**Hand-over after the visit: AC servo motor, 80 mm frame**

The customer makes motors and drive components and sells them to builders of small robots and packaging machines. Those builders couple a motor straight to a ballscrew or belt pulley. They want a short motor with a built-in absolute encoder and no holding brake. The customer plans 60,000 a year. It is a middle-priced product: buyers compare prices, but a failed axis costs them more than the motor.

**Fixed by the machine**
- 80 mm square flange; pilot 70 h7, 3 mm high; four M6 screws on a 90 mm circle, reached from behind.
- Shaft 19 h6, ending 35 mm ahead of the flange face, with a 6 x 6 x 25 key and an M5 thread in its end.

**Fixed by the customer's drive**
- Three phases, 220 V, 4.2 A continuous, 14 A for 3 s.
- Encoder supply 5 V, 0.1 A. Angle within one turn, 17 bits, over RS-485. The drive does the overload protection.
- Two short leads with the drive's keyed plugs, four-way and nine-way. Both leave forwards from one side of the motor.

**Targets**
- 750 W: 2.39 N m at 3,000 rpm without a break, 7.17 N m peak. Up to 5,000 rpm at less torque.
- 392 N across the shaft at the middle of the key, together with 147 N along it. Bearings to last 10,000 hours like that at rated speed.
- At most 130 mm behind the flange face, and 20 mm above the side where the leads leave.
- At most 2.5 kg.
- Air up to 40 °C, bolted to a metal machine plate.
- IP65, plugs excepted.

**The maker's limits**
- Skilled winders are scarce, so the winding can't depend on coils fitted by hand.
- Dedicated tools are welcome where this volume pays for them.
- Its service shop wants to change bearings without scrapping the wound part.

# The design

**Torque out of a short 80 mm square**

The power agrees with the torque: 2.39 N m × 314 rad/s = 750 W. With 130 mm behind the flange for bearings, windings and encoder, the active iron has to be short. I start with a rotor 42 mm across and 39 mm long. Its volume is π/4 × 42² × 39 = 54,000 mm³, so rated torque asks for 2.39 / (2 × 54.0 × 10⁻⁶) = 22 kPa of shear at the gap. A closed motor can hold that with neodymium magnets and a good path for its heat. The stator bore is 43 mm, which leaves a 0.5 mm gap.

A distributed winding is the first option. With eight poles each coil spans 2π × 27 / 8 = 21 mm and crosses its neighbours, so I would allow about 18 mm of overhang at each end. Coils on single teeth need 7.7 mm. The extra 20 mm would take my 117 mm layout to 137 mm, over the limit, and such coils also want skilled hands. So I take twelve slots and ten poles, with one coil on each tooth.

A one-piece stator could be needle-wound, but the needle needs a free lane of about 3 mm in every slot. That takes 1.5 mm off each coil side, which is only 2.3 mm thick near the bore. I therefore make twelve separate teeth, wind each in the open and close them to a ring by tongue and groove. The price is a die that must hold its fits to 0.01 mm.

Each tooth is 78 sheets of 0.5 mm M400-50A, interlocked in the die. A 10.4 mm magnet at about 0.95 T puts 0.95 × 10.4 / 6 = 1.65 T through the 6 mm tooth, just short of saturation. Each tooth takes 46 turns of 0.71 mm wire, and four coils in series make a phase of 0.91 ohm. I estimate 2.60 N m at 4.2 A and 7.9 N m at 14 A, before iron loss and friction. A stack of 36 mm would give 2.40 N m, and only 2.31 N m at the shaft once those are taken off, 3% short of the target. At 38 V between lines per 1,000 rpm, 5,000 rpm gives 190 V, below the drive's 220 V.

**Getting the heat to the flange**

Iron and friction take about 31 W, or 0.10 N m, so rated torque needs 4.2 × (2.39 + 0.10) / 2.60 = 4.02 A. Hot copper alone then loses 3 × 4.02² × 0.91 × 1.45 = 64 W. Together I expect about 95 W, and it must reach the machine plate. An extruded tube with a separate front shield would be cheap to tool, but it puts a joint in that path and another register between bearing and stator. At 60,000 a year a die pays, so flange and body are one A380 casting. The front bearing seat, stator bore and rear register are then bored from the rear in one piece.

The steel ring is 73.09 mm across in a 73.00 mm bore. At 105 °C the aluminium has outgrown it by 73 × 10 × 10⁻⁶ × 85 = 0.06 mm, so about 0.03 mm of grip is left. Retaining compound helps, and a 2 mm pin in a keyway bars the ring from turning. Alone at peak torque the pin would carry 7,170 / 36.5 = 196 N, or 63 MPa in shear.

The winding should settle near 135 °C, so the end insulators are moulded in PPS-GF40. The slot liners are 0.25 mm PET, cut and creased; plain film is class B, 130 °C, so it must change to a class F laminate (DMD). They stand 2.5 mm proud of the iron at each end.

**Shaft and bearings**

The key's middle is 31 mm ahead of the front bearing's centre, and the bearings are 71 mm apart. The front one carries 392 × 102 / 71 = 563 N, the rear one 171 N. With the thrust and 49 N of preload, the front bearing's equivalent load is 0.56 × 563 + 1.8 × 196 = 668 N. A thin 6904 (6.4 kN) would last under 5,000 hours at 3,000 rpm. A 6004 (9.4 kN) gives (9,400 / 668)³ = 2,790 million turns, about 15,500 hours.

The front bearing is the fixed one. Its 0.02 mm press in aluminium is gone near 70 °C, so compound fills the play and a bevelled circlip wedges the outer ring against its shoulder. The rear 6002 slides in its seat under a wave washer: 35 N/mm × 1.4 mm = 49 N. A lightly squeezed O-ring stops its outer ring from creeping round.

The C45 shaft is turned and ground; the hardening it needs under the seal isn't in the model yet. At the undercut by the front bearing, 19.4 mm across, bending gives 171 × 66 / 718 = 16 MPa and peak torque 5 MPa. Even tripled for the notch, 48 MPa of bending is small against C45's endurance of about 250 MPa.

The rotor's sheets form one pack, pressed on, with a key for the torque. Ten magnets are bonded on flats under a glass-fibre band. A brass ring at each end holds the pack endwise and gives metal to drill for balance.

**An encoder that stands the heat**

The encoder sits behind a hot motor, at an estimated 110 °C. The light sources of optical encoders are commonly rated for 85 to 100 °C. I use a magnet on the shaft's end and a sensor chip 1 mm away, with all board parts rated for 125 °C. The board reports its temperature to the drive.

**Leads and water**

Both outlets are moulded in PBT-GF30 V0 and stand on the top face. The leads slant 13° so that the encoder's passes beside the power outlet. The phase cores drop through a nylon bush to a ring-shaped board, which links the twelve coils and forms the star point. Earth has its own screw, and enough slack to come taut last. The encoder's small plug passes its bush ready crimped.

The shaft has an FKM lip seal with its sprung side outward. The end shield and cover, both die-cast, have O-rings of 1.5 mm cord squeezed to 1.25 mm. The outlets seal on silicone gaskets squeezed from 2 to 1.55 mm. Glands, bearings, seals, magnets, wire, plugs and screws are bought.

**Building it and opening it again**

The teeth are insulated, wound, closed in a collet, soldered to the board and varnished. The front bearing and its circlip go into the housing, then the housing is warmed and the stator dropped in. That heat, 150 °C, would spoil the sealed, greased bearing, so it must go in afterwards, through the stator bore. The phases are soldered in the open before the power outlet slides home. The balanced rotor goes in between two centres, which hold it against the magnets' pull. Shaft circlip, seal, end shield, encoder and cover follow.

For service the rotor comes out to the rear. The 42 mm front bearing then passes the 43 mm stator bore, so the winding stays where it is.

**Against the brief**

- Flange, pilot, bolt circle, shaft, key and end thread: met as given, at 80, 70 h7 × 3, 90, 19 h6 × 35, 6 × 6 × 25 mm and M5.
- Length behind the flange, with no brake: met, 87 + 24 + 6 = 117 of 130 mm. Height above the leads' side: met, 15.2 of 20 mm.
- Mass: met on estimate. A count piece by piece comes to about 2.15 kg, against 2.5 kg.
- Rated torque: not shown yet. Iron and friction take 31 W, or 31 / 314 = 0.10 N m, which leaves 2.60 − 0.10 = 2.50 N m at the shaft. It clears 2.39 N m by only 5%, so the torque is to be tested with the motor hot; if it falls short, the stack must grow.
- Peak torque: to be tested. 7.9 − 0.10 = 7.80 N m clears the target by 9%.
- 5,000 rpm: open. The 190 V is 30 V below the drive's 220 V, but the winding's own drop adds to it, mostly at right angles; the torque left must be worked out from its inductance, then tested.
- Shaft loads: met, 48 MPa against about 250. Bearing life: met for fatigue at 15,500 hours against 10,000; the grease at about 105 °C is to be tested.
- Duty in 40 °C air: to be tested, also at the drive's full 4.2 A, where the loss is 3 × 4.2² × 0.91 × 1.45 + 31 = 101 W.
- Angle: the sensor resolves more than 17 bits; its accuracy on this shaft is to be tested. The controller, RS-485 driver and 3.3 V regulator must still be added to the board.
- Plugs and direction of the leads: met, four-way and nine-way, both forwards. Encoder current within 0.1 A: to be tested.
- IP65: to be tested.
- Winding without hand-fitted coils, and bearing change: met.
- Price: not costed.

Some weak spots stay open. The encoder has only 15 °C in hand, so its heat must be measured at 4.2 A before release. At 105 °C the frame burns a hand, and the model lacks the warning label it needs. Sheet of 0.5 mm loses more at 250 Hz than thinner sheet would, but it halves the strokes against 0.25 mm. The outlets hang on M2 screws with 2.7 mm of thread, because the wall below is thin, so the leads must be clamped on the machine, which the customer has yet to agree to.

design.py (build123d, millimetres) builds the pieces and their assembly, and ends with product, the parts list, where each made piece names the folder of its shop programs. Its other words: bodies: what moves as one, the first standing still; joins: how the copies of a body hold; joints: a tree, each at 0 in the pose drawn; flexible: thin and springy; cables: drawn only; order: each copy with the way it comes from, and how far; show: about six seconds of the product at work; stands: false if it is held, hung or bolted down; mounted: what a wall, door or bench holds; part_of: the larger machine; in_place: wound, tied or threaded where it sits; yearly: how many are made in a year; spec: the ratings, loads, sizes and flows of such a product; drives: what moves each axis; tools: tool points with their payload. Part 1 of 2:

FILE: design.py
"""AC servo motor, 80 mm frame: 750 W, 220 V, 3000 rpm, 2.39 N m; twelve single teeth, ten poles, absolute magnetic encoder, no brake.

Round pieces are drawn about z, which runs from the flange face to the rear, with y toward the outlets. A name that ends in _AT is a distance behind the flange face.
"""

import math

from build123d import *


# Frame and flange (IEC 60072: pilot 70 h7, four M6 on a 90 mm circle)
FRAME = 80
FLANGE_T, FLANGE_R, FLANGE_CHAMFER = 8, 6, 0.5
PILOT_D, PILOT_H = 70, 3
BOLT_CIRCLE, BOLT_HOLE, BOLT_SEAT_D, BOLT_SEAT_DEEP = 90, 6.6, 12.3, 0.2  # the seat takes an ISO 7089 washer
FLAT_W, GROOVE_R, GROOVE_LEAN, EDGE_R = 50, 7, 3, 1
RELIEF_W, RELIEF_DEEP = 2, 1
DRAFT, CORE_DRAFT, CAST_R, LEAD_IN = 1, 2.5, 1.5, 0.5

# Housing
HOUSING_L, FRONT_WALL, FRONT_ROOM_D = 87, 4, 71.4
PILOT_INSIDE_D, SEAL_BOSS_D, SHOULDER_D = 63, 42, 33
FRONT_BOSS_D, FRONT_BOSS_LIP = 48.6, 3.3  # the boss runs on so far behind its bearing, for the circlip's groove
RIB_T, FRONT_RIBS, FRONT_RIB_H = 2, 8, 10
STATOR_RELIEF_W, STATOR_RELIEF_DEEP = 1.5, 0.3
REGISTER_D, REGISTER_L, REGISTER_PLAY, REGISTER_LEAD = 74, 5, 0.04, (0.5, 1.5)
ORING_CORD, ORING_GROOVE_W, ORING_GROOVE_DEEP, ORING_FROM_FACE = 1.5, 2, 1.25, 2.7  # the registers' rings are stretched 2% onto their grooves
LOBE = (35.3, 20.8)  # middle of the metal between a flat and a groove
DOWEL_D, DOWEL_L, DOWEL_HOLE_DEEP, DOWEL_PLAY, DOWEL_SLOT_L = 4, 10, 5, 0.04, 5  # the shield's slot is radial, so that the dowel only clocks it
POCKET_D, FLANGE_POCKET, SHIELD_POCKET = 4.7, 15, 11.5  # cored holes that thin the lobes
SMALL_POCKET_D = 3.6  # where the dowel's slot is milled

# Threads: diameter: (pitch, clearance hole)
THREADS = {2: (0.4, 2.3), 2.5: (0.45, 2.7), 3: (0.5, 3.4), 5: (0.8, 5.5), 10: (1, 10.5)}
# Screws: (diameter, length); tapped holes: (depth of thread, depth of drill)
OUTLET_SCREW, OUTLET_TAP = (2, 6), (3.35, 4)
OUTLET_HEAD, OUTLET_WASHER = (3.5, 1.3), (4.3, 0.3)  # JIS B 1188 M2, with its captive washer: (diameter, height)
SHIELD_SCREW, SHIELD_TAP = (3, 12), (7, 8.5)
COVER_SCREW, COVER_TAP = (3, 8), (5.8, 6.8)
BOARD_SCREW, EARTH_SCREW = (2.5, 6), (3, 5)
LOCK_WASHER_D, LOCK_WASHER_T = 5.6, 1  # DIN 7980 M3

# Bearings, sealed and greased, clearance C3: (bore, outside, width, inner ring's outside); seal DIN 3760; circlip DIN 471
FRONT_BEARING, FRONT_BEARING_AT = (20, 42, 12, 27), 5.5  # 6004
REAR_BEARING, REAR_BEARING_AT = (15, 32, 9, 20.4), 78  # 6002
FRONT_SEAT_GRIP = 0.02  # N7
BORE_CLIP_D, BORE_CLIP_T, BORE_CLIP_RIM, BORE_CLIP_BEVEL = 44.1, 1.6, 1.2, 15  # as it sits; its bevel wedges the front ring against its shoulder, hot or cold
BORE_CLIP_GROOVE, BORE_CLIP_SLOT = 45.4, 1.3  # at the groove's floor, which the clip doesn't reach
SEAL_D, SEAL_OD, SEAL_W, SEAL_BORE_LEAD = 20, 35, 5, (0.3, 0.8)
SEAL_AT = -1.5  # seal and boss lie back from the pilot's face, clear of a hub that is pushed up to the shaft's step
SHAFT_CLIP_T, SHAFT_CLIP_GROOVE, SHAFT_CLIP_SLOT = 1.2, 19, 1.3
WAVE_OD, WAVE_ID, WAVE_T, WAVE_H = 31.6, 26.4, 0.4, 1.6  # for a 32 mm seat; 3.0 high when free, 35 N/mm
SHIM_OD, SHIM_ID, SHIM_T = 31.8, 22, 0.5  # DIN 988 22 x 32, d12; keeps the washer's crests off the aluminium
CREEP_GROOVE_DEEP = 1.35  # a light squeeze, greased: the rear ring drags less than the wave washer pushes
FRONT_BEARING_END = FRONT_BEARING_AT + FRONT_BEARING[2]
FRONT_BOSS_END = FRONT_BEARING_END + FRONT_BOSS_LIP
REAR_BEARING_END = REAR_BEARING_AT + REAR_BEARING[2]

# Stator: twelve like teeth, each a pack of its own that is insulated and wound before the ring is closed; the dies of all laminations must hold their fits to 0.01
# A tooth's pieces are drawn with x along the tooth, from the motor's axis
SLOTS, SHEET, SHEETS, STACK_AT = 12, 0.5, 78, 29.5
STATOR_D, STATOR_GRIP, STATOR_BORE = 73, 0.09, 43
TOOTH_W, SLOT_FLOOR, SLOT_ROOT, SLOT_MOUTH, SLOT_R = 6, 32, 22.5, 2.2, 0.5
TONGUE_D, TONGUE_RADIUS, TONGUE_PLAY = 1.6, 34.8, 0.04  # tongue and groove between the teeth
INTERLOCK_D, INTERLOCK_H, TOOTH_INTERLOCKS = 1.4, 0.25, [(24.5, 0), (31, 0)]  # half-sheared pegs that join the sheets into packs in the die
NOTCH_TURN, NOTCH_W, NOTCH_DEEP = 7.5, 2.1, 1  # a keyway along each tooth's back, so many degrees off its middle
STATOR_PIN_D, STATOR_PIN_L, STATOR_PIN_AT, STATOR_PIN_IN = 2, 5, 65, 0.8  # runs in the top keyway, under the power outlet
LINER_T, LINER_PROUD, LINER_LAP, LINER_PLAY = 0.25, 2.5, 2.8, 0.025  # over 2.5 of creepage to the iron, at the ends and at the lap
INSULATOR_D, INSULATOR_BORE, CROWN_R = 70.6, 43.4, 1
PEG_HOLE, PEG_RADIUS, PEG_L, PEG_PLAY, CLAW_T, CLAW_L = 1.6, 34.4, 2.5, 0.05, 0.85, 1.5  # a peg in the yoke and two claws beside the shoe place an insulator
GUARD_W, GUARD_H, WALL_W, WALL_H, STANDOFF_D, STANDOFF_H = 8, 6.5, 13, 7, 3, 8.8  # heights from the pack's end
COIL_BUILD, COIL_PLAY = 4.2, 0.1  # six layers at most; they have room for 11 + 10 + 11 + 8 + 5 + 2 turns of 0.78 over the enamel
PIN_D, PIN_L, PIN_CHAMFER, PIN_RADIUS, PIN_TURN, PIN_HOLE = 1.2, 7, 0.2, 33.3, 6, 1.4
PIN_DEEP, PIN_GRIP = 3.2, 0.01  # a pin holds in its insulator by a rolled knurl
BOARD_T, LINK_BOARD_D, LINK_BOARD_BORE, BOARD_NOTCH_W, BOARD_NOTCH_FLOOR = 1.6, 70.4, 46, 6.4, 29.5  # the phases pass through the notch
PHASE_PAD_RADIUS, PHASE_PAD_ANGLES, PHASE_HOLE = 26.7, {"V": 104, "U": 82.5, "W": 70}, 1.4
STACK_L = SHEETS * SHEET
STACK_END = STACK_AT + STACK_L
SLOT_PITCH = 360 / SLOTS
TOOTH_ANGLES = [90 + NOTCH_TURN + SLOT_PITCH * k for k in range(SLOTS)]
TOP_SLOT = TOOTH_ANGLES[0] - SLOT_PITCH / 2
CROWN_H = LINER_PROUD + CROWN_R
LINER_L = STACK_L + 2 * LINER_PROUD
LINK_BOARD_AT = STACK_END + STANDOFF_H

# Rotor
POLES, ROTOR_FLAT, ROTOR_BORE, ROTOR_GRIP, NUB_H = 10, 17.5, 22, 0.03, 0.7
ROTOR_INTERLOCKS, INTERLOCK_RADIUS = 5, 14.5
MAGNET_W, MAGNET_PLAY, MAGNET_CROWN_D, BAND_T = 10.4, 0.1, 41.6, 0.2
RING_D, RING_T, RING_GRIP = 41, 3, 0.06  # the brass stays tight on the shaft when the rotor is hot
KEY_W, KEY_DEEP, KEY_HUB_DEEP, OUTPUT_KEY_L, ROTOR_KEY_L, KEY_FROM_TIP = 6, 3.5, 2.8, 25, 32, 3  # DIN 6885 A

# Shaft: end 19 h6 x 35, journals k5
SHAFT_D, SHAFT_OUT, SHAFT_CHAMFER, NECK_W, NECK_DEEP = 19, 35, 0.7, 2, 0.2
SHAFT_END, COLLAR_D, REAR_SHOULDER_D, JOURNAL_GRIP, SEAL_LEAD = 88, 25, 19, 0.01, 1.2
UNDERCUT_W, UNDERCUT_DEEP = 1, 0.3
TIP_THREAD, TIP_TAP, CENTRE_D = 5, (12, 15), 6.4
RING_BORE = ROTOR_BORE + ROTOR_GRIP - RING_GRIP
COLLAR_END = STACK_AT - RING_T
CORE_SEAT_END = STACK_END + RING_T + 1
OUTPUT_KEY_AT = -SHAFT_OUT + KEY_FROM_TIP + OUTPUT_KEY_L / 2
ROTOR_KEY_AT = STACK_AT + STACK_L / 2

# Encoder
HOLDER_D, HOLDER_H, HOLDER_PIN_D, HOLDER_PIN_L, HOLDER_PLAY, HOLDER_HOLE_DEEP = 10, 5, 5, 6, 0.03, (7, 8)
DISC_D, DISC_H, DISC_PLAY, SENSOR_GAP, SENSOR = 6, 2.5, 0.05, 1, (4.4, 5, 1.2)
ENCODER_BOARD_D, ENCODER_BOARD_FLAT, ENCODER_TURN = 52, 21, -22
POST_D, POST_RADIUS, POST_ANGLES = 6, 22, (30, 150, 270)
SOCKET, SOCKET_WALL, SOCKET_RADIUS, PLUG_L, PLUG_IN, PLUG_PITCH = (6.75, 3.2, 4.2), 0.5, 16, 4, 3, 1.25  # four ways, upright, on the PicoBlade pattern
ENCODER_BOARD_AT = SHAFT_END + HOLDER_H + SENSOR_GAP + SENSOR[2]

# End shield and cover, from their own joint faces
SHIELD_L, SHIELD_WEB, SHIELD_BACK, SHIELD_HOLE, SHIELD_PAD = 24, 2.6, 4.4, 24, 39.5
REAR_BOSS_D, REAR_SEAT_PLAY, SPIGOT_BORE, SHIELD_RIBS, SHIELD_RIB_H = 39, 0.02, 67, 6, 4
SHIELD_CLAMP, COUNTERBORE_D, CHAMBER_D = 6, 6, 71
COVER_REGISTER_D, COVER_T, COVER_H, COVER_WALL, COVER_CROWN_D, COVER_R = 72, 3, 6, 2, 70, 2.5
PRY_W, PRY_H, PRY_DEEP, PRY_Y = 6, 1.5, 2.5, 12  # two notches under the cover's rim
COVER_AT = HOUSING_L + SHIELD_L

# Outlets, from the face that they stand on; both leads leave at a slant to the right
OUTLET_AT, OUTLET_W, OUTLET_SCREW_PITCH, OUTLET_CORNER = 70, 28.5, 24, 7.8
LUG_H, SKIRT_H, OUTLET_H, OUTLET_WALL, SKIRT_WALL = 3, 8.7, 15.2, 1.5, 2.4  # heights and walls
HOOD_W, HOOD_L, NOSE_W, NOSE_DROP, COLLAR_W, COLLAR_L = 19, 21.5, 12.5, 0.3, 12.2, 5.5
POWER_MOUTH = (1.3, 53.8)  # seat of the first gland: across, and behind the flange face
NOSE_BORE_L, NOSE_WALL = 9, 4
LEAD_H, SNOUT_LEAN, LEAD_D = 8.2, 13, 6.2
GASKET_T, GASKET_SEAT, GASKET_WEB, GASKET_PLAY = 2, 1.55, 3, 0.2  # squeezed 0.45, and 0.15 with the thinnest sheet
PHASE_WAY, EARTH_PLACE = (3.5, 77.6), (-6, 64.3)  # across, and behind the flange face
PHASE_WAY_D, ENCODER_WAY_D, PHASE_BUSH_L, ENCODER_BUSH_L = 6, 8.7, 4, 8  # the encoder's bush passes the board's plug
BUSH_WALL, BUSH_PLAY, BUSH_LIP, BUSH_COLLAR_T = 0.5, 0.1, 0.4, 0.6
CORE_D, SIGNAL_D, WIRE_D = 1.6, 1, 0.7
ENCODER_MOUTH = (23.6, 73.7)  # seat of the second gland: across, and behind the flange face
ENCODER_OUTLET_X, ENCODER_OUTLET_AT, ENCODER_OUTLET, ENCODER_WALL = 12, 96, (24, 16), 2
ENCODER_HEEL = 2  # a foot behind the gasket, which takes a pull up on the snout
SNOUT_W, SNOUT_L, SNOUT_BORE, SNOUT_BORE_L, SNOUT_TAP = 13.2, 23, 8, 20.5, (6, 8)
GLAND_THREAD, GLAND_STUB, GLAND_D, GLAND_L, GLAND_HEX, GLAND_HEX_L = 10, 5, 11.4, 10.5, 10.4, 2.5
GLAND_RIB_D, GLAND_RIB_W, GLAND_RIB_L, GLAND_TURNS = 13.4, 2.4, 7, (14, -8)
LUG_R = (OUTLET_W - OUTLET_SCREW_PITCH) / 2
TAG_D, TAG_T, TAG_BARREL, TAG_L, TAG_TURN = 5.7, 0.75, 3.3, 9, -90
PLUG_GRID, PLUG_BODY_L, PLUG_NOSE_L = 4.14, 13, 10.7  # Mini-Universal MATE-N-LOK


def tan(degrees):
    return math.tan(math.radians(degrees))


def polar(radius, degrees):
    return radius * math.cos(math.radians(degrees)), radius * math.sin(math.radians(degrees))


def turned(point, degrees):
    """A corner, with its radius if it has one, turned about the origin."""
    c, s = polar(1, degrees)
    return (point[0] * c - point[1] * s, point[0] * s + point[1] * c, *point[2:])


def four(x, y):
    return [(x, y), (-x, y), (-x, -y), (x, -y)]


def outline(corners, plane=Plane.XY):
    """A sketch through corners (x, y) or (x, y, radius)."""
    if sum(a[0] * b[1] - a[1] * b[0] for a, b in zip(corners, [*corners[1:], corners[0]])) < 0:
        corners = corners[::-1]
    with BuildSketch(plane) as shape:
        Polygon(*[c[:2] for c in corners], align=None)
        for x, y, radius in (c for c in corners if len(c) > 2):
            fillet(shape.vertices().sort_by_distance((x, y, 0))[0], radius)
    return shape.sketch


def profile(corners):
    """Half a section (radius, z), to be revolved about z."""
    return outline(corners, Plane.XZ)


def tap_drill(d):
    return d - THREADS[d][0]


def drilled(d, depth):
    """Half the section of a blind hole that goes down from z = 0, with the drill's point."""
    return [(0, 0), (d / 2, 0), (d / 2, -depth), (0, -depth - d / 2 * tan(20))]


def tapped(d, depths):
    return [(0, 0), (d / 2, 0), (d / 2, -depths[0]), (tap_drill(d) / 2, -depths[0]), *drilled(tap_drill(d), depths[1])[2:]]


def cutter(corners):
    with BuildPart() as tool:
        revolve(profile(corners), Axis.Z)
    return tool.part


def pocket(depth, d=POCKET_D):
    """A cored hole that goes up from z = 0."""
    return cutter([(0, -1), (d / 2 + tan(CORE_DRAFT), -1), (d / 2 - depth * tan(CORE_DRAFT), depth, 1), (0, depth)])


SHIELD_SCREWS, COVER_SCREWS, DOWEL_PLACE = four(*LOBE), four(*LOBE[::-1]), (LOBE[1], -LOBE[0])
BOLTS = [polar(BOLT_CIRCLE / 2, 45 + 90 * k) for k in range(4)]
DOWEL_ANGLE = math.degrees(math.atan2(*DOWEL_PLACE[::-1]))
POSTS = [polar(POST_RADIUS, a + ENCODER_TURN) for a in POST_ANGLES]
POWER_LUGS = four(OUTLET_SCREW_PITCH / 2, OUTLET_SCREW_PITCH / 2)
ENCODER_LUGS = four(ENCODER_OUTLET[0] / 2 - LUG_R, ENCODER_OUTLET[1] / 2 - LUG_R)[1::2]
GROOVE_CORNER = (FLAT_W / 2 + FRAME / 2 * tan(GROOVE_LEAN)) / (1 + tan(GROOVE_LEAN))


def frame_section(z, inset=0):
    """The square frame, with a groove along each corner for the mounting screws."""
    half, shift = FRAME / 2 - inset, inset / math.cos(math.radians(GROOVE_LEAN))
    edge, corner = FLAT_W / 2 - shift + inset * tan(GROOVE_LEAN), GROOVE_CORNER - shift / (1 + tan(GROOVE_LEAN))
    quarter = [(half, edge, EDGE_R - inset), (corner, corner, GROOVE_R + inset), (edge, half, EDGE_R - inset)]
    return outline([turned(c, 90 * k) for k in range(4) for c in quarter], Plane.XY.offset(z))


def drafted_frame(length, angle, inset=0):
    with BuildPart() as body:
        extrude(frame_section(0, inset), amount=length)
        draft([face for face in body.faces() if abs(face.normal_at().Z) < 0.5], Plane.XY, angle)
    return body.part


def groove_relief():
    """The band where a groove meets the flange; it opens toward both flats, for the slides of the die."""
    corner, far = GROOVE_CORNER - RELIEF_DEEP, FRAME / 2 + 1
    edge = corner - (far - corner) * tan(GROOVE_LEAN)
    taper = [(u, (FRAME / 2 - u) * tan(DRAFT)) for u in (FRAME / 4, far)]
    wedge = [(u, FLANGE_T + d) for u, d in taper] + [(u, FLANGE_T + RELIEF_W - d) for u, d in taper[::-1]]
    with BuildPart() as relief:
        extrude(outline(wedge, Plane.YZ), amount=FRAME, both=True)
        extrude(outline(wedge, Plane.XZ), amount=FRAME, both=True)
        extrude(outline([(far, edge), (far, far), (edge, far), (corner, corner, GROOVE_R + RELIEF_DEEP)]), amount=2 * FLANGE_T, mode=Mode.INTERSECT)
    return relief.part


def housing_outside(stock=0):
    """Flange and grooved body, solid, with stock on both end faces."""
    with BuildPart() as body:
        with BuildSketch():
            RectangleRounded(FRAME, FRAME, FLANGE_R)
        extrude(amount=FLANGE_T + RELIEF_W / 2)
        chamfer(body.faces().sort_by(Axis.Z)[0].edges(), FLANGE_CHAMFER)
        if stock:
            extrude(body.faces().sort_by(Axis.Z)[0], amount=stock)
        extrude(frame_section(FLANGE_T + RELIEF_W / 2), amount=HOUSING_L + stock - FLANGE_T - RELIEF_W / 2)
        with PolarLocations(0, 4):
            add(groove_relief(), mode=Mode.SUBTRACT)
    return body.part


def ribs(count, start, inner, outer, base, height):
    """Radial ribs that stand on z = base; a negative height points to the front."""
    root = RIB_T / 2 + abs(height) * tan(CORE_DRAFT)
    with BuildPart() as rib:
        extrude(outline([(-root, base), (root, base), (RIB_T / 2, base + height), (-RIB_T / 2, base + height)], Plane.YZ.offset(inner)), amount=outer - inner)
    return [Rot(0, 0, start + 360 / count * k) * rib.part for k in range(count)]


def front_ribs():
    """The ribs round the front bearing."""
    return ribs(FRONT_RIBS, TOP_SLOT - SLOT_PITCH, FRONT_BOSS_D / 2 - 1, STATOR_D / 2, FRONT_WALL - 1, FRONT_RIB_H + 1)


def clip_bevel(radius):
    """A point (radius, z) of the cone on which the bore circlip bears in its groove."""
    return radius, FRONT_BEARING_END + BORE_CLIP_RIM + (BORE_CLIP_D / 2 - radius) * tan(BORE_CLIP_BEVEL)


def shield_ribs():
    return ribs(SHIELD_RIBS, ENCODER_TURN, REAR_BOSS_D / 2 - 1, SPIGOT_BORE / 2 + 1, SHIELD_BACK - SHIELD_WEB + 1, -SHIELD_RIB_H - 1)


CLIP_GROOVE_AT = clip_bevel(BORE_CLIP_GROOVE / 2)[1] - BORE_CLIP_SLOT
# As cast: the recess between pilot and seal boss, and the room round the front bearing's boss
PILOT_RECESS = [(SEAL_BOSS_D / 2, SEAL_AT), (SEAL_BOSS_D / 2 - SEAL_AT * tan(10), 0, 1), (PILOT_INSIDE_D / 2 - PILOT_H * tan(10), 0, 1), (PILOT_INSIDE_D / 2, -PILOT_H)]
FRONT_ROOM = [(FRONT_BOSS_D / 2, FRONT_BOSS_END), (FRONT_BOSS_D / 2 + (FRONT_BOSS_END - FRONT_WALL) * tan(CORE_DRAFT), FRONT_WALL, CAST_R),
              (FRONT_ROOM_D / 2 - (STACK_AT - FRONT_WALL) * tan(DRAFT), FRONT_WALL, CAST_R), (FRONT_ROOM_D / 2, STACK_AT)]


def make_housing():
    seat, stator, register = (FRONT_BEARING[1] - FRONT_SEAT_GRIP) / 2, STATOR_D / 2, REGISTER_D / 2
    seal_end = SEAL_AT + SEAL_W
    with BuildPart() as housing:
        add(housing_outside())
        revolve(profile([(0, 1), (0, SEAL_AT), *PILOT_RECESS, (PILOT_D / 2 - LEAD_IN, -PILOT_H), (PILOT_D / 2, LEAD_IN - PILOT_H), (PILOT_D / 2, 1)]), Axis.Z)
        revolve(profile([
            (0, SEAL_AT), (SEAL_OD / 2 + SEAL_BORE_LEAD[0], SEAL_AT), (SEAL_OD / 2, SEAL_AT + SEAL_BORE_LEAD[1]), (SEAL_OD / 2, seal_end),  # seal
            (SHOULDER_D / 2, seal_end), (SHOULDER_D / 2, FRONT_BEARING_AT), (seat, FRONT_BEARING_AT),  # bearing
            (seat, CLIP_GROOVE_AT), (BORE_CLIP_GROOVE / 2, CLIP_GROOVE_AT), clip_bevel(BORE_CLIP_GROOVE / 2), clip_bevel(seat),  # circlip
            (seat, FRONT_BOSS_END - LEAD_IN), (seat + LEAD_IN, FRONT_BOSS_END), *FRONT_ROOM,
            (stator + STATOR_RELIEF_DEEP, STACK_AT), (stator + STATOR_RELIEF_DEEP, STACK_AT + STATOR_RELIEF_W), (stator, STACK_AT + STATOR_RELIEF_W),
            (stator, STACK_END + 1), (register, STACK_END + 3),  # stator
            (register, HOUSING_L - REGISTER_LEAD[1]), (register + REGISTER_LEAD[0], HOUSING_L), (0, HOUSING_L)]), Axis.Z, mode=Mode.SUBTRACT)
        add(front_ribs())
        with Locations(*SHIELD_SCREWS, *COVER_SCREWS):
            add(pocket(FLANGE_POCKET), mode=Mode.SUBTRACT)
        with BuildSketch():
            with Locations(*BOLTS):
                Circle(BOLT_HOLE / 2)
        extrude(amount=FLANGE_T, mode=Mode.SUBTRACT)
        with BuildSketch(Plane.XY.offset(FLANGE_T - BOLT_SEAT_DEEP)):
            with Locations(*BOLTS):
                Circle(BOLT_SEAT_D / 2)
        extrude(amount=RELIEF_W, mode=Mode.SUBTRACT)
        with Locations(*[(x, y, HOUSING_L) for x, y in SHIELD_SCREWS]):
            add(cutter(tapped(SHIELD_SCREW[0], SHIELD_TAP)), mode=Mode.SUBTRACT)
        with Locations((*DOWEL_PLACE, HOUSING_L)):
            add(cutter(drilled(DOWEL_D, DOWEL_HOLE_DEEP + 1)), mode=Mode.SUBTRACT)
        top = Plane((0, FRAME / 2, 0), (1, 0, 0), (0, 1, 0))
        with Locations(*[top * Pos(x, y - OUTLET_AT) for x, y in POWER_LUGS]):
            add(cutter(tapped(OUTLET_SCREW[0], OUTLET_TAP)), mode=Mode.SUBTRACT)
        with BuildSketch(top):
            for (x, at), d in ((PHASE_WAY, PHASE_WAY_D), (EARTH_PLACE, EARTH_SCREW[0]), ((0, STATOR_PIN_AT), STATOR_PIN_D)):
                with Locations((x, -at)):
                    Circle(d / 2)
        extrude(amount=-FRAME / 8, mode=Mode.SUBTRACT)
    return housing.part


def spigot(d):
    """The outside of a register with its O-ring groove, from its tip to the joint face."""
    r, root = (d - REGISTER_PLAY) / 2, d / 2 - ORING_GROOVE_DEEP
    near, far = ORING_GROOVE_W / 2 - ORING_FROM_FACE, -ORING_GROOVE_W / 2 - ORING_FROM_FACE
    return [(r - LEAD_IN, -REGISTER_L), (r, LEAD_IN - REGISTER_L), (r, far), (root, far), (root, near), (r, near), (r, 0)]


BOSS_FACE = REAR_BEARING_AT - HOUSING_L - 1
WASHER_SEAT = REAR_BEARING_END + WAVE_H + SHIM_T - HOUSING_L
POST_TOP = ENCODER_BOARD_AT - HOUSING_L
WEB_FACE = SHIELD_BACK - SHIELD_WEB
CREEP_RING = REAR_BEARING_AT + REAR_BEARING[2] / 2 - HOUSING_L  # an O-ring keeps the floating outer ring from creeping round in the aluminium
# As cast: the room between the rear bearing's boss and the register, and the encoder's chamber
SHIELD_ROOM = [(REAR_BOSS_D / 2, BOSS_FACE), (REAR_BOSS_D / 2 + (WEB_FACE - BOSS_FACE) * tan(CORE_DRAFT), WEB_FACE, 1),
               (SPIGOT_BORE / 2 - (WEB_FACE + REGISTER_L) * tan(2 * CORE_DRAFT), WEB_FACE, CAST_R), (SPIGOT_BORE / 2, -REGISTER_L)]
CHAMBER_SEAT = SHIELD_L - REGISTER_L - 1
CHAMBER = [(CHAMBER_D / 2 - (CHAMBER_SEAT - SHIELD_BACK) * tan(CORE_DRAFT), SHIELD_BACK, CAST_R), (CHAMBER_D / 2, CHAMBER_SEAT)]


def posts(stock=0):
    with BuildPart() as post:
        with BuildSketch(Plane.XY.offset(SHIELD_BACK - 1)):
            Circle(POST_D / 2 + (POST_TOP - SHIELD_BACK + 1) * tan(2 * CORE_DRAFT))
        extrude(amount=POST_TOP + stock - SHIELD_BACK + 1, taper=2 * CORE_DRAFT)
    return [Pos(x, y) * post.part for x, y in POSTS]


def shield_pockets():
    return [Pos(place) * pocket(SHIELD_POCKET, SMALL_POCKET_D if place == DOWEL_PLACE else POCKET_D) for place in COVER_SCREWS]


def pry_notches():
    """They open to the rear and to the two sides, and widen for the die."""
    depth = FRAME / 2 - SHIELD_L * tan(DRAFT) - PRY_DEEP
    with BuildPart() as notch:
        with BuildSketch(Plane.XY.offset(SHIELD_L - PRY_H)), Locations((depth, PRY_Y)):
            RectangleRounded(2 * PRY_DEEP, PRY_W, LEAD_IN, align=(Align.MIN, Align.CENTER))
        extrude(amount=2 * PRY_H, taper=-2 * CORE_DRAFT)
    return [Rot(0, 0, turn) * notch.part for turn in (0, 180)]


def make_end_shield():
    seat, mouth = (REAR_BEARING[1] + REAR_SEAT_PLAY) / 2, COVER_REGISTER_D / 2
    with BuildPart() as shield:
        add(drafted_frame(SHIELD_L, DRAFT))
        with BuildSketch():
            Circle(SPIGOT_BORE / 2 + 1)
        extrude(amount=SHIELD_L, mode=Mode.SUBTRACT)
        revolve(profile([(SHIELD_HOLE / 2, SHIELD_BACK), (SHIELD_HOLE / 2, WASHER_SEAT), (seat, WASHER_SEAT), (seat, BOSS_FACE + LEAD_IN), (seat + LEAD_IN, BOSS_FACE),
                         *SHIELD_ROOM, *spigot(REGISTER_D), (spigot(REGISTER_D)[-1][0], SHIELD_L), (SPIGOT_BORE / 2, SHIELD_L)]), Axis.Z)
        revolve(profile([(0, SHIELD_BACK), *CHAMBER, (mouth, CHAMBER_SEAT), (mouth, SHIELD_L - REGISTER_LEAD[1]), (mouth + REGISTER_LEAD[0], SHIELD_L), (0, SHIELD_L)]), Axis.Z, mode=Mode.SUBTRACT)
        with Locations((0, 0, CREEP_RING)):
            Cylinder(REAR_BEARING[1] / 2 + CREEP_GROOVE_DEEP, ORING_GROOVE_W, mode=Mode.SUBTRACT)
        add(shield_ribs())
        add(posts())
        with BuildSketch():
            with Locations(*POSTS):
                Circle(BOARD_SCREW[0] / 2)
            with Locations(*SHIELD_SCREWS):
                Circle(THREADS[SHIELD_SCREW[0]][1] / 2)
        extrude(amount=SHIELD_L, mode=Mode.SUBTRACT)
        with BuildSketch(Plane.XY.offset(SHIELD_CLAMP)):
            with Locations(*SHIELD_SCREWS):
                Circle(COUNTERBORE_D / 2)
        extrude(amount=SHIELD_L, mode=Mode.SUBTRACT)
        with Locations(*[(x, y, SHIELD_L) for x, y in COVER_SCREWS]):
            add(cutter(tapped(COVER_SCREW[0], COVER_TAP)), mode=Mode.SUBTRACT)
        add(shield_pockets(), mode=Mode.SUBTRACT)
        with BuildSketch(), Locations(DOWEL_PLACE):
            SlotOverall(DOWEL_SLOT_L, DOWEL_D + DOWEL_PLAY, rotation=DOWEL_ANGLE)
        extrude(amount=DOWEL_HOLE_DEEP + 1, mode=Mode.SUBTRACT)
        add(pry_notches(), mode=Mode.SUBTRACT)
        top = Plane((0, SHIELD_PAD, ENCODER_OUTLET_AT - HOUSING_L), (1, 0, 0), (0, 1, 0))
        split(bisect_by=top, keep=Keep.BOTTOM)
        with Locations(*[top * Pos(ENCODER_OUTLET_X + x, y) for x, y in ENCODER_LUGS]):
            add(cutter(tapped(OUTLET_SCREW[0], OUTLET_TAP)), mode=Mode.SUBTRACT)
        with Locations(top * Pos(ENCODER_OUTLET_X, 0)):
            add(cutter(drilled(ENCODER_WAY_D, FRAME / 8)), mode=Mode.SUBTRACT)
    return shield.part


# As cast: the cover's hollow and its crown
COVER_BORE = COVER_CROWN_D - 2 * COVER_WALL
COVER_ROOM = [(0, COVER_H - COVER_WALL), (COVER_BORE / 2 - (COVER_H - COVER_WALL + REGISTER_L) * tan(2 * CORE_DRAFT), COVER_H - COVER_WALL, CAST_R), (COVER_BORE / 2, -REGISTER_L)]


def cover_outside():
    with BuildPart() as body:
        add(drafted_frame(COVER_T, CORE_DRAFT, SHIELD_L * tan(DRAFT)))
        revolve(profile([(0, 0), (COVER_CROWN_D / 2, 0), (COVER_CROWN_D / 2 - COVER_H * tan(2 * CORE_DRAFT), COVER_H, COVER_R), (0, COVER_H)]), Axis.Z)
    return body.part


def cover_holes(stock=0):
    """Cored holes for the screws, narrowest under the heads."""
    r = THREADS[COVER_SCREW[0]][1] / 2
    pin = cutter([(0, COVER_T), (r, COVER_T), (r + (COVER_T + stock) * tan(CORE_DRAFT), -stock), (0, -stock)])
    return [Pos(x, y) * pin for x, y in COVER_SCREWS]


def make_encoder_cover():
    with BuildPart() as cover:
        add(cover_outside())
        revolve(profile([(0, 0), (0, -REGISTER_L), *spigot(COVER_REGISTER_D)]), Axis.Z)
        revolve(profile([*COVER_ROOM, (0, -REGISTER_L)]), Axis.Z, mode=Mode.SUBTRACT)
        add(cover_holes(), mode=Mode.SUBTRACT)
    return cover.part


# Ground diameters of the shaft: (diameter, from, to)
OUTPUT_END = (SHAFT_D, -SHAFT_OUT, -PILOT_H - NECK_W)
SEAL_LAND = (SEAL_D, -PILOT_H, FRONT_BEARING_AT - SHAFT_CLIP_SLOT)
FRONT_JOURNAL = (FRONT_BEARING[0] + JOURNAL_GRIP, FRONT_BEARING_AT, FRONT_BEARING_END - UNDERCUT_W)
CORE_SEAT = (ROTOR_BORE + ROTOR_GRIP, COLLAR_END + UNDERCUT_W, CORE_SEAT_END)
REAR_JOURNAL = (REAR_BEARING[0] + JOURNAL_GRIP, REAR_BEARING_AT + UNDERCUT_W, SHAFT_END)
KEYWAYS = [(OUTPUT_KEY_AT, OUTPUT_KEY_L, SHAFT_D / 2 - KEY_DEEP), (ROTOR_KEY_AT, ROTOR_KEY_L, ROTOR_BORE / 2 - KEY_DEEP)]  # middle, length, floor


def make_shaft():
    tip, land, front, core, rear = (seat[0] / 2 for seat in (OUTPUT_END, SEAL_LAND, FRONT_JOURNAL, CORE_SEAT, REAR_JOURNAL))
    collar, shoulder = COLLAR_D / 2, REAR_SHOULDER_D / 2
    with BuildPart() as shaft:
        revolve(profile([
            (0, -SHAFT_OUT), (tip - SHAFT_CHAMFER, -SHAFT_OUT), (tip, SHAFT_CHAMFER - SHAFT_OUT), (tip, OUTPUT_END[2]),
            (tip - NECK_DEEP, OUTPUT_END[2]), (tip - NECK_DEEP, -PILOT_H), (tip, -PILOT_H), (land, SEAL_LEAD - PILOT_H), (land, SEAL_LAND[2]),
            (SHAFT_CLIP_GROOVE / 2, SEAL_LAND[2]), (SHAFT_CLIP_GROOVE / 2, FRONT_BEARING_AT), (front, FRONT_BEARING_AT), (front, FRONT_JOURNAL[2]),
            (front - UNDERCUT_DEEP, FRONT_JOURNAL[2]), (front - UNDERCUT_DEEP, FRONT_BEARING_END), (collar, FRONT_BEARING_END), (collar, COLLAR_END),
            (core - UNDERCUT_DEEP, COLLAR_END), (core - UNDERCUT_DEEP, CORE_SEAT[1]), (core, CORE_SEAT[1]), (core, CORE_SEAT_END - LEAD_IN), (core - LEAD_IN, CORE_SEAT_END),
            (shoulder, CORE_SEAT_END), (shoulder, REAR_BEARING_AT), (rear - UNDERCUT_DEEP, REAR_BEARING_AT), (rear - UNDERCUT_DEEP, REAR_JOURNAL[1]),
            (rear, REAR_JOURNAL[1]), (rear, SHAFT_END - LEAD_IN), (rear - LEAD_IN, SHAFT_END), (0, SHAFT_END)]), Axis.Z)
        centre = cutter([(0, 0), (CENTRE_D / 2, 0), (0, -CENTRE_D / 2 / tan(30))])
        with Locations(Location((0, 0, -SHAFT_OUT), (180, 0, 0))):
            add([centre, cutter(tapped(TIP_THREAD, TIP_TAP))], mode=Mode.SUBTRACT)
        with Locations((0, 0, SHAFT_END)):
            add([centre, cutter(drilled(HOLDER_PIN_D, HOLDER_HOLE_DEEP[1]))], mode=Mode.SUBTRACT)
        for middle, length, floor in KEYWAYS:
            with BuildSketch(Plane.XZ.offset(floor)):
                with Locations((0, middle)):
                    SlotOverall(length, KEY_W, rotation=90)
            extrude(amount=KEY_W, mode=Mode.SUBTRACT)
    return shaft.part


def slot_side(x, gap=0):
    """Half a tooth's share of the ring at x from the axis, less a gap to the middle of the slot."""
    return x * tan(SLOT_PITCH / 2) - gap / math.cos(math.radians(SLOT_PITCH / 2))


def mirrored(half):
    return half + [(x, -y, *rest) for x, y, *rest in half[::-1]]


def ring_part(corners, d, bore):
    """What lies of an outline between two circles about the axis."""
    with BuildSketch() as shape:
        add(outline(corners))
        Circle(d / 2, mode=Mode.INTERSECT)
        Circle(bore / 2, mode=Mode.SUBTRACT)
    return shape.sketch


INSIDE, OUTSIDE = STATOR_BORE / 2 - 2, FRAME / 2  # outlines run on to here, and are trimmed by the circles


def tooth_outline():
    """Shoe, tooth and yoke, with a tongue at one end of the yoke and a groove at the other."""
    half = [(INSIDE, slot_side(INSIDE, SLOT_MOUTH / 2)), (SLOT_ROOT, slot_side(SLOT_ROOT, SLOT_MOUTH / 2), SLOT_R / 2), (SLOT_ROOT, TOOTH_W / 2, SLOT_R),
            (SLOT_FLOOR, TOOTH_W / 2, SLOT_R), (SLOT_FLOOR, slot_side(SLOT_FLOOR)), (OUTSIDE, slot_side(OUTSIDE))]
    with BuildSketch() as tooth:
        add(ring_part(mirrored(half), STATOR_D + STATOR_GRIP, STATOR_BORE))
        with Locations(polar(TONGUE_RADIUS, SLOT_PITCH / 2)):
            Circle(TONGUE_D / 2)
        with Locations(polar(TONGUE_RADIUS, -SLOT_PITCH / 2)):
            Circle((TONGUE_D + TONGUE_PLAY) / 2, mode=Mode.SUBTRACT)
        with PolarLocations(STATOR_D / 2, 1, -NOTCH_TURN):
            RectangleRounded(2 * NOTCH_DEEP, NOTCH_W, SLOT_R / 2, mode=Mode.SUBTRACT)
    return tooth.sketch


def lamination(shape, interlocks, end):
    """A sheet with its interlocks; the end sheet of a pack is pierced there, and takes the last pegs."""
    with BuildPart() as sheet:
        extrude(shape, amount=SHEET)
        with BuildSketch(), Locations(*interlocks):
            Circle(INTERLOCK_D / 2)
        extrude(amount=SHEET if end else INTERLOCK_H, mode=Mode.SUBTRACT)
        if not end:
            with BuildSketch(Plane.XY.offset(SHEET)), Locations(*interlocks):
                Circle(INTERLOCK_D / 2)
            extrude(amount=INTERLOCK_H)
    return sheet.part


def make_stator_lamination(end=False):
    with BuildSketch() as shape:
        add(tooth_outline())
        with Locations((PEG_RADIUS, 0)):
            Circle(PEG_HOLE / 2, mode=Mode.SUBTRACT)
    return lamination(shape.sketch, TOOTH_INTERLOCKS, end)


def make_stator_end_lamination():
    return make_stator_lamination(end=True)


def rotor_corners():
    """Ten flats, with a nub between each two that places the magnets."""
    x = MAGNET_W / 2 + MAGNET_PLAY
    pole = [(x, ROTOR_FLAT + NUB_H), (x, ROTOR_FLAT), (-x, ROTOR_FLAT), (-x, ROTOR_FLAT + NUB_H)]
    return [turned(c, 360 / POLES * k) for k in range(POLES) for c in pole]


HUB_KEYWAY = [(side * (KEY_W / 2 + 0.02), -y) for side, y in ((1, ROTOR_BORE / 2 - 2), (1, ROTOR_BORE / 2 + KEY_HUB_DEEP), (-1, ROTOR_BORE / 2 + KEY_HUB_DEEP), (-1, ROTOR_BORE / 2 - 2))]


CORE_INTERLOCKS = [polar(INTERLOCK_RADIUS, 90 + 360 / ROTOR_INTERLOCKS * k) for k in range(ROTOR_INTERLOCKS)]


def make_rotor_lamination(end=False):
    with BuildSketch() as shape:
        add(outline(rotor_corners()))
        Circle(ROTOR_BORE / 2, mode=Mode.SUBTRACT)
        add(outline(HUB_KEYWAY), mode=Mode.SUBTRACT)
    return lamination(shape.sketch, CORE_INTERLOCKS, end)


def make_rotor_end_lamination():
    return make_rotor_lamination(end=True)


def make_balancing_ring():
    bore, edge = RING_BORE / 2, LEAD_IN
    with BuildPart() as ring:
        revolve(profile([(bore, 0), (RING_D / 2, 0), (RING_D / 2, RING_T - edge), (RING_D / 2 - edge, RING_T), (bore + edge, RING_T), (bore, RING_T - edge)]), Axis.Z)
    return ring.part


FLAP_GAP, LIP_GAP, COIL_GAP = LINER_PLAY, 2 * LINER_PLAY + LINER_T, 2 * (LINER_PLAY + LINER_T)  # to the middle of the slot


def liner_path(inset=0):
    """From the liner's lip round shoe, flank and yoke to its flap, which parts the phases and laps the lip to close the slot."""
    lip, root, floor, flap = SLOT_ROOT + LINER_LAP, SLOT_ROOT + inset, SLOT_FLOOR - inset, SLOT_ROOT + SLOT_R
    square, r = inset * math.sin(math.radians(SLOT_PITCH / 2)), SLOT_R - inset
    return [(lip + square, slot_side(lip + square, LIP_GAP + inset)), (root, slot_side(root, LIP_GAP + inset), r), (root, TOOTH_W / 2 + inset, r),
            (floor, TOOTH_W / 2 + inset, r), (floor, slot_side(floor, FLAP_GAP + inset), r), (flap + square, slot_side(flap + square, FLAP_GAP + inset))]


def make_slot_liner():
    """Creased beforehand; lip and flap are held open on their creases while the tooth is wound."""
    with BuildPart() as liner:
        extrude(outline(liner_path() + liner_path(LINER_T)[::-1]), amount=LINER_L / 2, both=True)
    return liner.part


TOOTH_PINS = [polar(PIN_RADIUS, side * PIN_TURN) for side in (-1, 1)]  # start and finish of the coil
PINS = [turned(pin, a) for a in TOOTH_ANGLES for pin in TOOTH_PINS]
COIL_IN, COIL_OUT, WINDOW_W = SLOT_ROOT + LINER_T, SLOT_FLOOR - LINER_T, TOOTH_W + 2 * LINER_T


def make_end_insulator():
    """A foot as high as the liners stand proud, and on it a rounded crown that covers their edges."""
    claw = [SLOT_MOUTH / 2 - PEG_PLAY - t for t in (0, CLAW_T)]
    foot = [(INSIDE, slot_side(INSIDE, claw[1])), (SLOT_ROOT, slot_side(SLOT_ROOT, claw[1])), (SLOT_ROOT, TOOTH_W / 2), (SLOT_FLOOR, TOOTH_W / 2), (SLOT_FLOOR, WALL_W / 2), (OUTSIDE, WALL_W / 2)]
    claw_corners = [(INSIDE, slot_side(INSIDE, claw[0])), (SLOT_ROOT, slot_side(SLOT_ROOT, claw[0])), *foot[1::-1]]
    top, peg = Plane.XY.offset(LINER_PROUD), (PEG_HOLE - PEG_PLAY) / 2
    with BuildPart() as insulator:
        extrude(ring_part(mirrored(foot), INSULATOR_D, INSULATOR_BORE), amount=LINER_PROUD)
        for side in (1, -1):
            extrude(ring_part([(x, side * y) for x, y in claw_corners], INSULATOR_D, INSULATOR_BORE), amount=-CLAW_L)
        with Locations((PEG_RADIUS, 0)):
            add(cutter([(0, 0), (peg, 0), (peg, 0.3 - PEG_L), (peg - 0.2, -PEG_L), (0, -PEG_L)]))
        with BuildSketch(Plane.YZ.offset(SLOT_ROOT)):
            RectangleRounded(WINDOW_W, 2 * CROWN_H, CROWN_R)
            with Locations((0, LINER_PROUD)):
                Rectangle(WINDOW_W, CROWN_H, align=(Align.CENTER, Align.MIN), mode=Mode.INTERSECT)
        extrude(amount=SLOT_FLOOR - SLOT_ROOT)
        # The guard keeps the turns off the rotor; the wall carries the pins, and its stand-off the connection board
        for start, end, width, height in ((INSIDE, COIL_IN, GUARD_W, GUARD_H), (COIL_OUT, OUTSIDE, WALL_W, WALL_H)):
            extrude(top * ring_part(mirrored([(start, width / 2), (end, width / 2)]), INSULATOR_D, INSULATOR_BORE), amount=height - LINER_PROUD, taper=DRAFT)
        with Locations(((COIL_OUT + INSULATOR_D / 2) / 2, 0, WALL_H)):
            Cone(STANDOFF_D / 2, STANDOFF_D / 2 - (STANDOFF_H - WALL_H) * tan(DRAFT), STANDOFF_H - WALL_H, align=(Align.CENTER, Align.CENTER, Align.MIN))
        with Locations(*[(x, y, WALL_H) for x, y in TOOTH_PINS]):
            Hole((PIN_D - PIN_GRIP) / 2, PIN_DEEP)
    return insulator.part


def coil_build(x):
    """How thick the turns lie at that distance from the axis."""
    return min(slot_side(x, COIL_GAP) - WINDOW_W / 2, COIL_BUILD)


def make_coil():
    length, full = STACK_L + 2 * CROWN_H, (COIL_BUILD + WINDOW_W / 2 - slot_side(0, COIL_GAP)) / tan(SLOT_PITCH / 2)
    with BuildPart() as coil:
        for x in (COIL_IN + COIL_PLAY, full, COIL_OUT - COIL_PLAY):
            with BuildSketch(Plane.YZ.offset(x)):
                RectangleRounded(WINDOW_W + 2 * coil_build(x), length + 2 * coil_build(x), CROWN_R + coil_build(x))
        loft(ruled=True)
        with BuildSketch(Plane.YZ):
            RectangleRounded(WINDOW_W, length, CROWN_R)
        extrude(amount=OUTSIDE, mode=Mode.SUBTRACT)
    return coil.part


def make_terminal_pin():
    with BuildPart() as pin:
        with BuildSketch():
            Circle(PIN_D / 2)
        extrude(amount=PIN_L)
        chamfer(pin.edges().filter_by(GeomType.CIRCLE), PIN_CHAMFER)
    return pin.part


PHASE_PADS = {phase: polar(PHASE_PAD_RADIUS, angle) for phase, angle in PHASE_PAD_ANGLES.items()}


def make_connection_board():
    with BuildPart() as board:
        with BuildSketch():
            Circle(LINK_BOARD_D / 2)
            Circle(LINK_BOARD_BORE / 2, mode=Mode.SUBTRACT)
            with PolarLocations(LINK_BOARD_D / 2, 1, TOP_SLOT):
                SlotOverall(LINK_BOARD_D - 2 * BOARD_NOTCH_FLOOR, BOARD_NOTCH_W, mode=Mode.SUBTRACT)
            with Locations(*PINS):
                Circle(PIN_HOLE / 2, mode=Mode.SUBTRACT)
            with Locations(*PHASE_PADS.values()):
                Circle(PHASE_HOLE / 2, mode=Mode.SUBTRACT)
        extrude(amount=BOARD_T)
    return board.part


def make_encoder_board():
    with BuildPart() as board:
        with BuildSketch():
            Circle(ENCODER_BOARD_D / 2)
            with Locations((0, ENCODER_BOARD_FLAT)):
                Rectangle(ENCODER_BOARD_D, ENCODER_BOARD_D, align=(Align.CENTER, Align.MIN), mode=Mode.SUBTRACT)
            with Locations(*[polar(POST_RADIUS, a) for a in POST_ANGLES]):
                Circle(THREADS[BOARD_SCREW[0]][1] / 2, mode=Mode.SUBTRACT)
        extrude(amount=BOARD_T)
    return board.part


def make_magnet_holder():
    pin, head, pocket, edge = (HOLDER_PIN_D - HOLDER_PLAY) / 2, HOLDER_D / 2, (DISC_D + DISC_PLAY) / 2, LEAD_IN
    with BuildPart() as holder:
        revolve(profile([(0, -HOLDER_PIN_L), (pin - edge, -HOLDER_PIN_L), (pin, edge - HOLDER_PIN_L), (pin, 0), (head, 0), (head, HOLDER_H - edge), (head - edge, HOLDER_H),
                         (pocket, HOLDER_H), (pocket, HOLDER_H - DISC_H), (0, HOLDER_H - DISC_H)]), Axis.Z)
    return holder.part


def clipped(width, length, corners, inset=0):
    """A rectangle whose listed corners (0 to 3, counter-clockwise from +x +y) are cut off for the screws."""
    cut, out = OUTLET_CORNER - inset * (2 - math.sqrt(2)), []
    for k, (x, y) in enumerate(four(width / 2 - inset, length / 2 - inset)):
        pair = [(x, y - math.copysign(cut, y)), (x - math.copysign(cut, x), y)]
        out += (pair[::-1] if k % 2 else pair) if k in corners else [(x, y)]
    return out


POWER_PLAN, ENCODER_PLAN = (OUTLET_W, OUTLET_W, (0, 1, 2, 3)), (*ENCODER_OUTLET, (1, 3))
SNOUT_WAY = Vector(*polar(1, 90 - SNOUT_LEAN))
# The seats of the glands: z points out along the lead, y up
POWER_SEAT = Plane((POWER_MOUTH[0], OUTLET_AT - POWER_MOUTH[1], LEAD_H), Vector(0, 0, 1).cross(SNOUT_WAY), SNOUT_WAY)
ENCODER_SEAT = Plane((ENCODER_MOUTH[0] - ENCODER_OUTLET_X, ENCODER_OUTLET_AT - ENCODER_MOUTH[1], LEAD_H), Vector(0, 0, 1).cross(SNOUT_WAY), SNOUT_WAY)
SEAT_PLANE = Plane.XY.offset(GASKET_SEAT)


def arch(width, plane):
    """A round top about the lead, on flanks that run down to the gasket."""
    x, y = polar(width / 2, DRAFT)
    foot = (x + (y + LEAD_H - GASKET_SEAT) * tan(DRAFT), GASKET_SEAT - LEAD_H)
    with BuildSketch(plane) as shape:
        with BuildLine():
            Polyline((-x, y), (-foot[0], foot[1]), foot, (x, y))
            ThreePointArc((x, y), (0, width / 2), (-x, y))
        make_face()
    return shape.sketch


def outlet_base(plan, heel=0):
    """The screw lugs, whose feet limit the gasket's squeeze."""
    with BuildPart() as base:
        with BuildSketch(SEAT_PLANE), Locations((0, -heel / 2)):
            RectangleRounded(plan[0], plan[1] + heel, LUG_R)
        extrude(amount=LUG_H - GASKET_SEAT, taper=DRAFT)
        with BuildSketch():
            with Locations((0, -heel / 2)):
                RectangleRounded(plan[0], plan[1] + heel, LUG_R)
            add(outline(clipped(*plan)), mode=Mode.SUBTRACT)
        extrude(amount=GASKET_SEAT)
    return base.part


def power_room():
    with BuildPart() as room:
        extrude(outline(clipped(*POWER_PLAN, SKIRT_WALL), SEAT_PLANE), amount=SKIRT_H - OUTLET_WALL - GASKET_SEAT, taper=DRAFT)
        split(bisect_by=Plane((0, OUTLET_W / 2 - NOSE_WALL, GASKET_SEAT), z_dir=(0, 1, tan(DRAFT))), keep=Keep.BOTTOM)
        with BuildSketch(SEAT_PLANE):
            RectangleRounded(HOOD_W - 2 * OUTLET_WALL, HOOD_L - 2 * OUTLET_WALL, 1)
        extrude(amount=OUTLET_H - OUTLET_WALL - GASKET_SEAT, taper=DRAFT)
    return room.part


def power_outside():
    with BuildPart() as body:
        add(outlet_base(POWER_PLAN))
        extrude(outline(clipped(*POWER_PLAN), SEAT_PLANE), amount=SKIRT_H - GASKET_SEAT, taper=DRAFT)
        with BuildSketch(SEAT_PLANE):
            RectangleRounded(HOOD_W, HOOD_L, 0.6)
        extrude(amount=OUTLET_H - GASKET_SEAT, taper=DRAFT)
        with BuildSketch(SEAT_PLANE):
            Rectangle(NOSE_W, OUTLET_W / 2, align=(Align.CENTER, Align.MIN))
        extrude(amount=OUTLET_H - NOSE_DROP - GASKET_SEAT, taper=DRAFT)
        extrude(arch(COLLAR_W, POWER_SEAT), amount=-COLLAR_L)
    return body.part


def make_power_outlet():
    with BuildPart() as outlet:
        add(power_outside())
        add(power_room(), mode=Mode.SUBTRACT)
        with BuildSketch(POWER_SEAT):
            Circle(GLAND_THREAD / 2)
        extrude(amount=-NOSE_BORE_L, mode=Mode.SUBTRACT)
        with Locations(*POWER_LUGS):
            Hole(THREADS[OUTLET_SCREW[0]][1] / 2)
    return outlet.part


def encoder_room():
    with BuildPart() as room:
        extrude(outline([(*c, 1) for c in clipped(*ENCODER_PLAN, ENCODER_WALL)], SEAT_PLANE), amount=OUTLET_H - ENCODER_WALL - GASKET_SEAT, taper=DRAFT)
    return room.part

def encoder_outside():
    with BuildPart() as body:
        add(outlet_base(ENCODER_PLAN, ENCODER_HEEL))
        extrude(outline([(*c, LUG_R) if k in (0, 3) else c for k, c in enumerate(clipped(*ENCODER_PLAN))], SEAT_PLANE), amount=OUTLET_H - GASKET_SEAT, taper=DRAFT)
        extrude(arch(SNOUT_W, ENCODER_SEAT), amount=-SNOUT_L)
    return body.part


# The snout's cored passage behind the thread
SNOUT_PASSAGE = [(tap_drill(GLAND_THREAD) / 2, -SNOUT_TAP[1]), (SNOUT_BORE / 2, -SNOUT_TAP[1] - 1), (SNOUT_BORE / 2 - (SNOUT_BORE_L - SNOUT_TAP[1] - 1) * tan(DRAFT), -SNOUT_BORE_L), (0, -SNOUT_BORE_L)]


def make_encoder_outlet():
    with BuildPart() as outlet:
        add(encoder_outside())
        add(encoder_room(), mode=Mode.SUBTRACT)
        with Locations(ENCODER_SEAT):
            add(cutter([*tapped(GLAND_THREAD, SNOUT_TAP)[:4], *SNOUT_PASSAGE]), mode=Mode.SUBTRACT)
        with Locations(*ENCODER_LUGS):
            Hole(THREADS[OUTLET_SCREW[0]][1] / 2)
    return outlet.part


def gasket_edges(plan):
    """Outline and window of a gasket."""
    return [[(*c, 1) for c in clipped(*plan, inset)] for inset in (GASKET_PLAY, GASKET_PLAY + GASKET_WEB)]


def make_gasket(plan):
    edge, window = gasket_edges(plan)
    with BuildPart() as gasket:
        extrude(outline(edge), amount=GASKET_T)
        extrude(outline(window), amount=GASKET_T, mode=Mode.SUBTRACT)
    return gasket.part


def make_power_gasket():
    return make_gasket(POWER_PLAN)


def make_encoder_gasket():
    return make_gasket(ENCODER_PLAN)


# Bought parts


def make_ring(d, bore, length, edge=0):
    with BuildPart() as ring:
        with BuildSketch():
            Circle(d / 2)
        extrude(amount=length)
        if edge:
            chamfer(ring.edges().filter_by(GeomType.CIRCLE), edge)
        if bore:
            Hole(bore / 2)
    return ring.part


def make_inner_ring(bearing):
    return make_ring(bearing[3], bearing[0], bearing[2])


def make_outer_ring(bearing):
    return make_ring(bearing[1], bearing[3] + 0.4, bearing[2], 0.3)


def make_magnet():
    with BuildPart() as magnet:
        with BuildSketch():
            Circle(MAGNET_CROWN_D / 2)
            with Locations((0, ROTOR_FLAT)):
                Rectangle(MAGNET_W, ROTOR_FLAT, align=(Align.CENTER, Align.MIN), mode=Mode.INTERSECT)
        extrude(amount=STACK_L)
    return magnet.part


def make_o_ring(bore):
    with BuildPart() as ring:
        Torus((bore + ORING_CORD) / 2, ORING_CORD / 2)
    return ring.part


def make_shaft_seal():
    """The closed back is at z = 0; the sprung side, at z = SEAL_W, faces the oil."""
    r, room, w = SEAL_D / 2, (SEAL_OD - SEAL_D) / 2, SEAL_W
    case = [(0.93, 0), (1, 0.1), (1, 0.9), (0.93, 1), (0.76, 1), (0.72, 0.95), (0.72, 0.28)]
    lips = [(0.3, 0.28), (0.25, 0.42), (0.3, 0.56), (0.3, 0.76), (0.36, 0.8), (0.36, 0.88), (0.3, 0.95), (0.23, 0.95), (0, 0.72), (0.205, 0.28), (0.21, 0.18), (0, 0.1), (0, 0.04), (0.22, 0)]
    with BuildPart() as seal:
        with BuildSketch(Plane.XZ):
            add(outline([(r + a * room, b * w) for a, b in case] + [(r + a * w, b * w) for a, b in lips]))
            with Locations((r + 0.34 * w, 0.66 * w)):
                Circle(0.07 * w)  # garter spring
        revolve(axis=Axis.Z)
    return seal.part


def make_shaft_circlip():
    inner, width, lug, hole, gap = SHAFT_CLIP_GROOVE / 2, 2.6, 4, 2, 3.6
    across = (gap + lug) / 2
    with BuildPart() as ring:
        with BuildSketch() as flat:
            with Locations((0, 0.2 * width)):
                Circle(inner + 0.8 * width)
            with Locations((-across, -0.6 * inner), (across, -0.6 * inner)):
                Rectangle(lug, inner + lug, align=(Align.CENTER, Align.MAX))
            Circle(inner + lug, mode=Mode.INTERSECT)
            Circle(inner, mode=Mode.SUBTRACT)
            Rectangle(gap, inner + 2 * lug, align=(Align.CENTER, Align.MAX), mode=Mode.SUBTRACT)
            fillet(flat.vertices(), 0.15 * width)
            with Locations(*[(side * across, -math.sqrt((inner + lug - hole) ** 2 - across**2)) for side in (-1, 1)]):
                Circle(hole / 2, mode=Mode.SUBTRACT)
        extrude(amount=SHAFT_CLIP_T)
    return ring.part


def make_bore_circlip():
    """Its flat side is at z = 0, its gap at -y; it thins toward its lugs."""
    outer, width, lug, hole, gap = BORE_CLIP_D / 2, 4.1, 5.9, 2.5, 7.1
    reach, across = outer - lug + hole, gap / 2 + hole
    turn = math.asin(across / reach)
    with BuildPart() as ring:
        with BuildSketch() as flat:
            Circle(outer + width)
            with Locations((0, -0.2 * width)):
                Circle(outer - 0.8 * width, mode=Mode.SUBTRACT)
            with Locations(Rot(0, 0, math.degrees(turn))), Locations((-gap / 4, -outer)):
                Rectangle(2 * hole + gap / 2, 2 * lug)
            mirror(about=Plane.YZ)
            Circle(outer, mode=Mode.INTERSECT)
            Rectangle(gap, 2 * outer, align=(Align.CENTER, Align.MAX), mode=Mode.SUBTRACT)
            fillet(flat.vertices(), 0.2 * width)
            with Locations(*[(side * across, -reach * math.cos(turn)) for side in (-1, 1)]):
                Circle(hole / 2, mode=Mode.SUBTRACT)
        extrude(amount=BORE_CLIP_T)
        bevel = [(r, z - FRONT_BEARING_END) for r, z in map(clip_bevel, (outer - width, outer + 1))]
        revolve(profile([*bevel, (outer + 1, bevel[0][1])]), Axis.Z, mode=Mode.SUBTRACT)
    return ring.part


def make_wave_washer():
    wave = (WAVE_H - WAVE_T) / 2
    rims = [Edge.make_spline([(*polar(d / 2, a), wave + polar(wave, 3 * a)[0]) for a in range(0, 360, 10)], periodic=True) for d in (WAVE_ID, WAVE_OD)]
    with BuildPart() as washer:
        extrude(Face.make_surface_from_curves(*rims), amount=WAVE_T, dir=(0, 0, 1))
    return washer.part


def make_key(length):
    with BuildPart() as key:
        with BuildSketch():
            SlotOverall(length, KEY_W)
        extrude(amount=KEY_W)
        chamfer(key.faces().sort_by(Axis.Z)[0].edges() + key.faces().sort_by(Axis.Z)[-1].edges(), 0.3)
    return key.part


def shank(d, length):
    return [(d / 2, 0), (d / 2, 0.12 * d - length), (0.38 * d, -length), (0, -length)]


def make_cap_screw(d, length):
    head, socket = 5.5, 2.5  # ISO 4762 M3
    with BuildPart() as screw:
        revolve(profile([(0, d), (head / 2 - 0.25, d), (head / 2, d - 0.3), (head / 2, 0), *shank(d, length)]), Axis.Z)
        with BuildSketch(Plane.XY.offset(d)):
            RegularPolygon(socket / 2, 6, major_radius=False)
        extrude(amount=-0.55 * d, mode=Mode.SUBTRACT)
    return screw.part


def make_pan_screw(d, length, size=None):
    head, high = size or {2.5: (5, 2.1), 3: (5.6, 2.4)}[d]  # ISO 7045
    with BuildPart() as screw:
        revolve(profile([(0, high), (head / 2, high, 0.55 * high), (head / 2, 0), *shank(d, length)]), Axis.Z)
        for plane in (Plane.XZ, Plane.YZ):
            extrude(outline([(-d / 2, high), (-d / 6, 0.3 * high), (d / 6, 0.3 * high), (d / 2, high)], plane), amount=d / 9, both=True, mode=Mode.SUBTRACT)
    return screw.part


def make_outlet_screw():
    with BuildPart() as screw:
        add(make_ring(OUTLET_WASHER[0], 0, OUTLET_WASHER[1]))
        with Locations((0, 0, OUTLET_WASHER[1])):
            add(make_pan_screw(*OUTLET_SCREW, OUTLET_HEAD))
    return screw.part
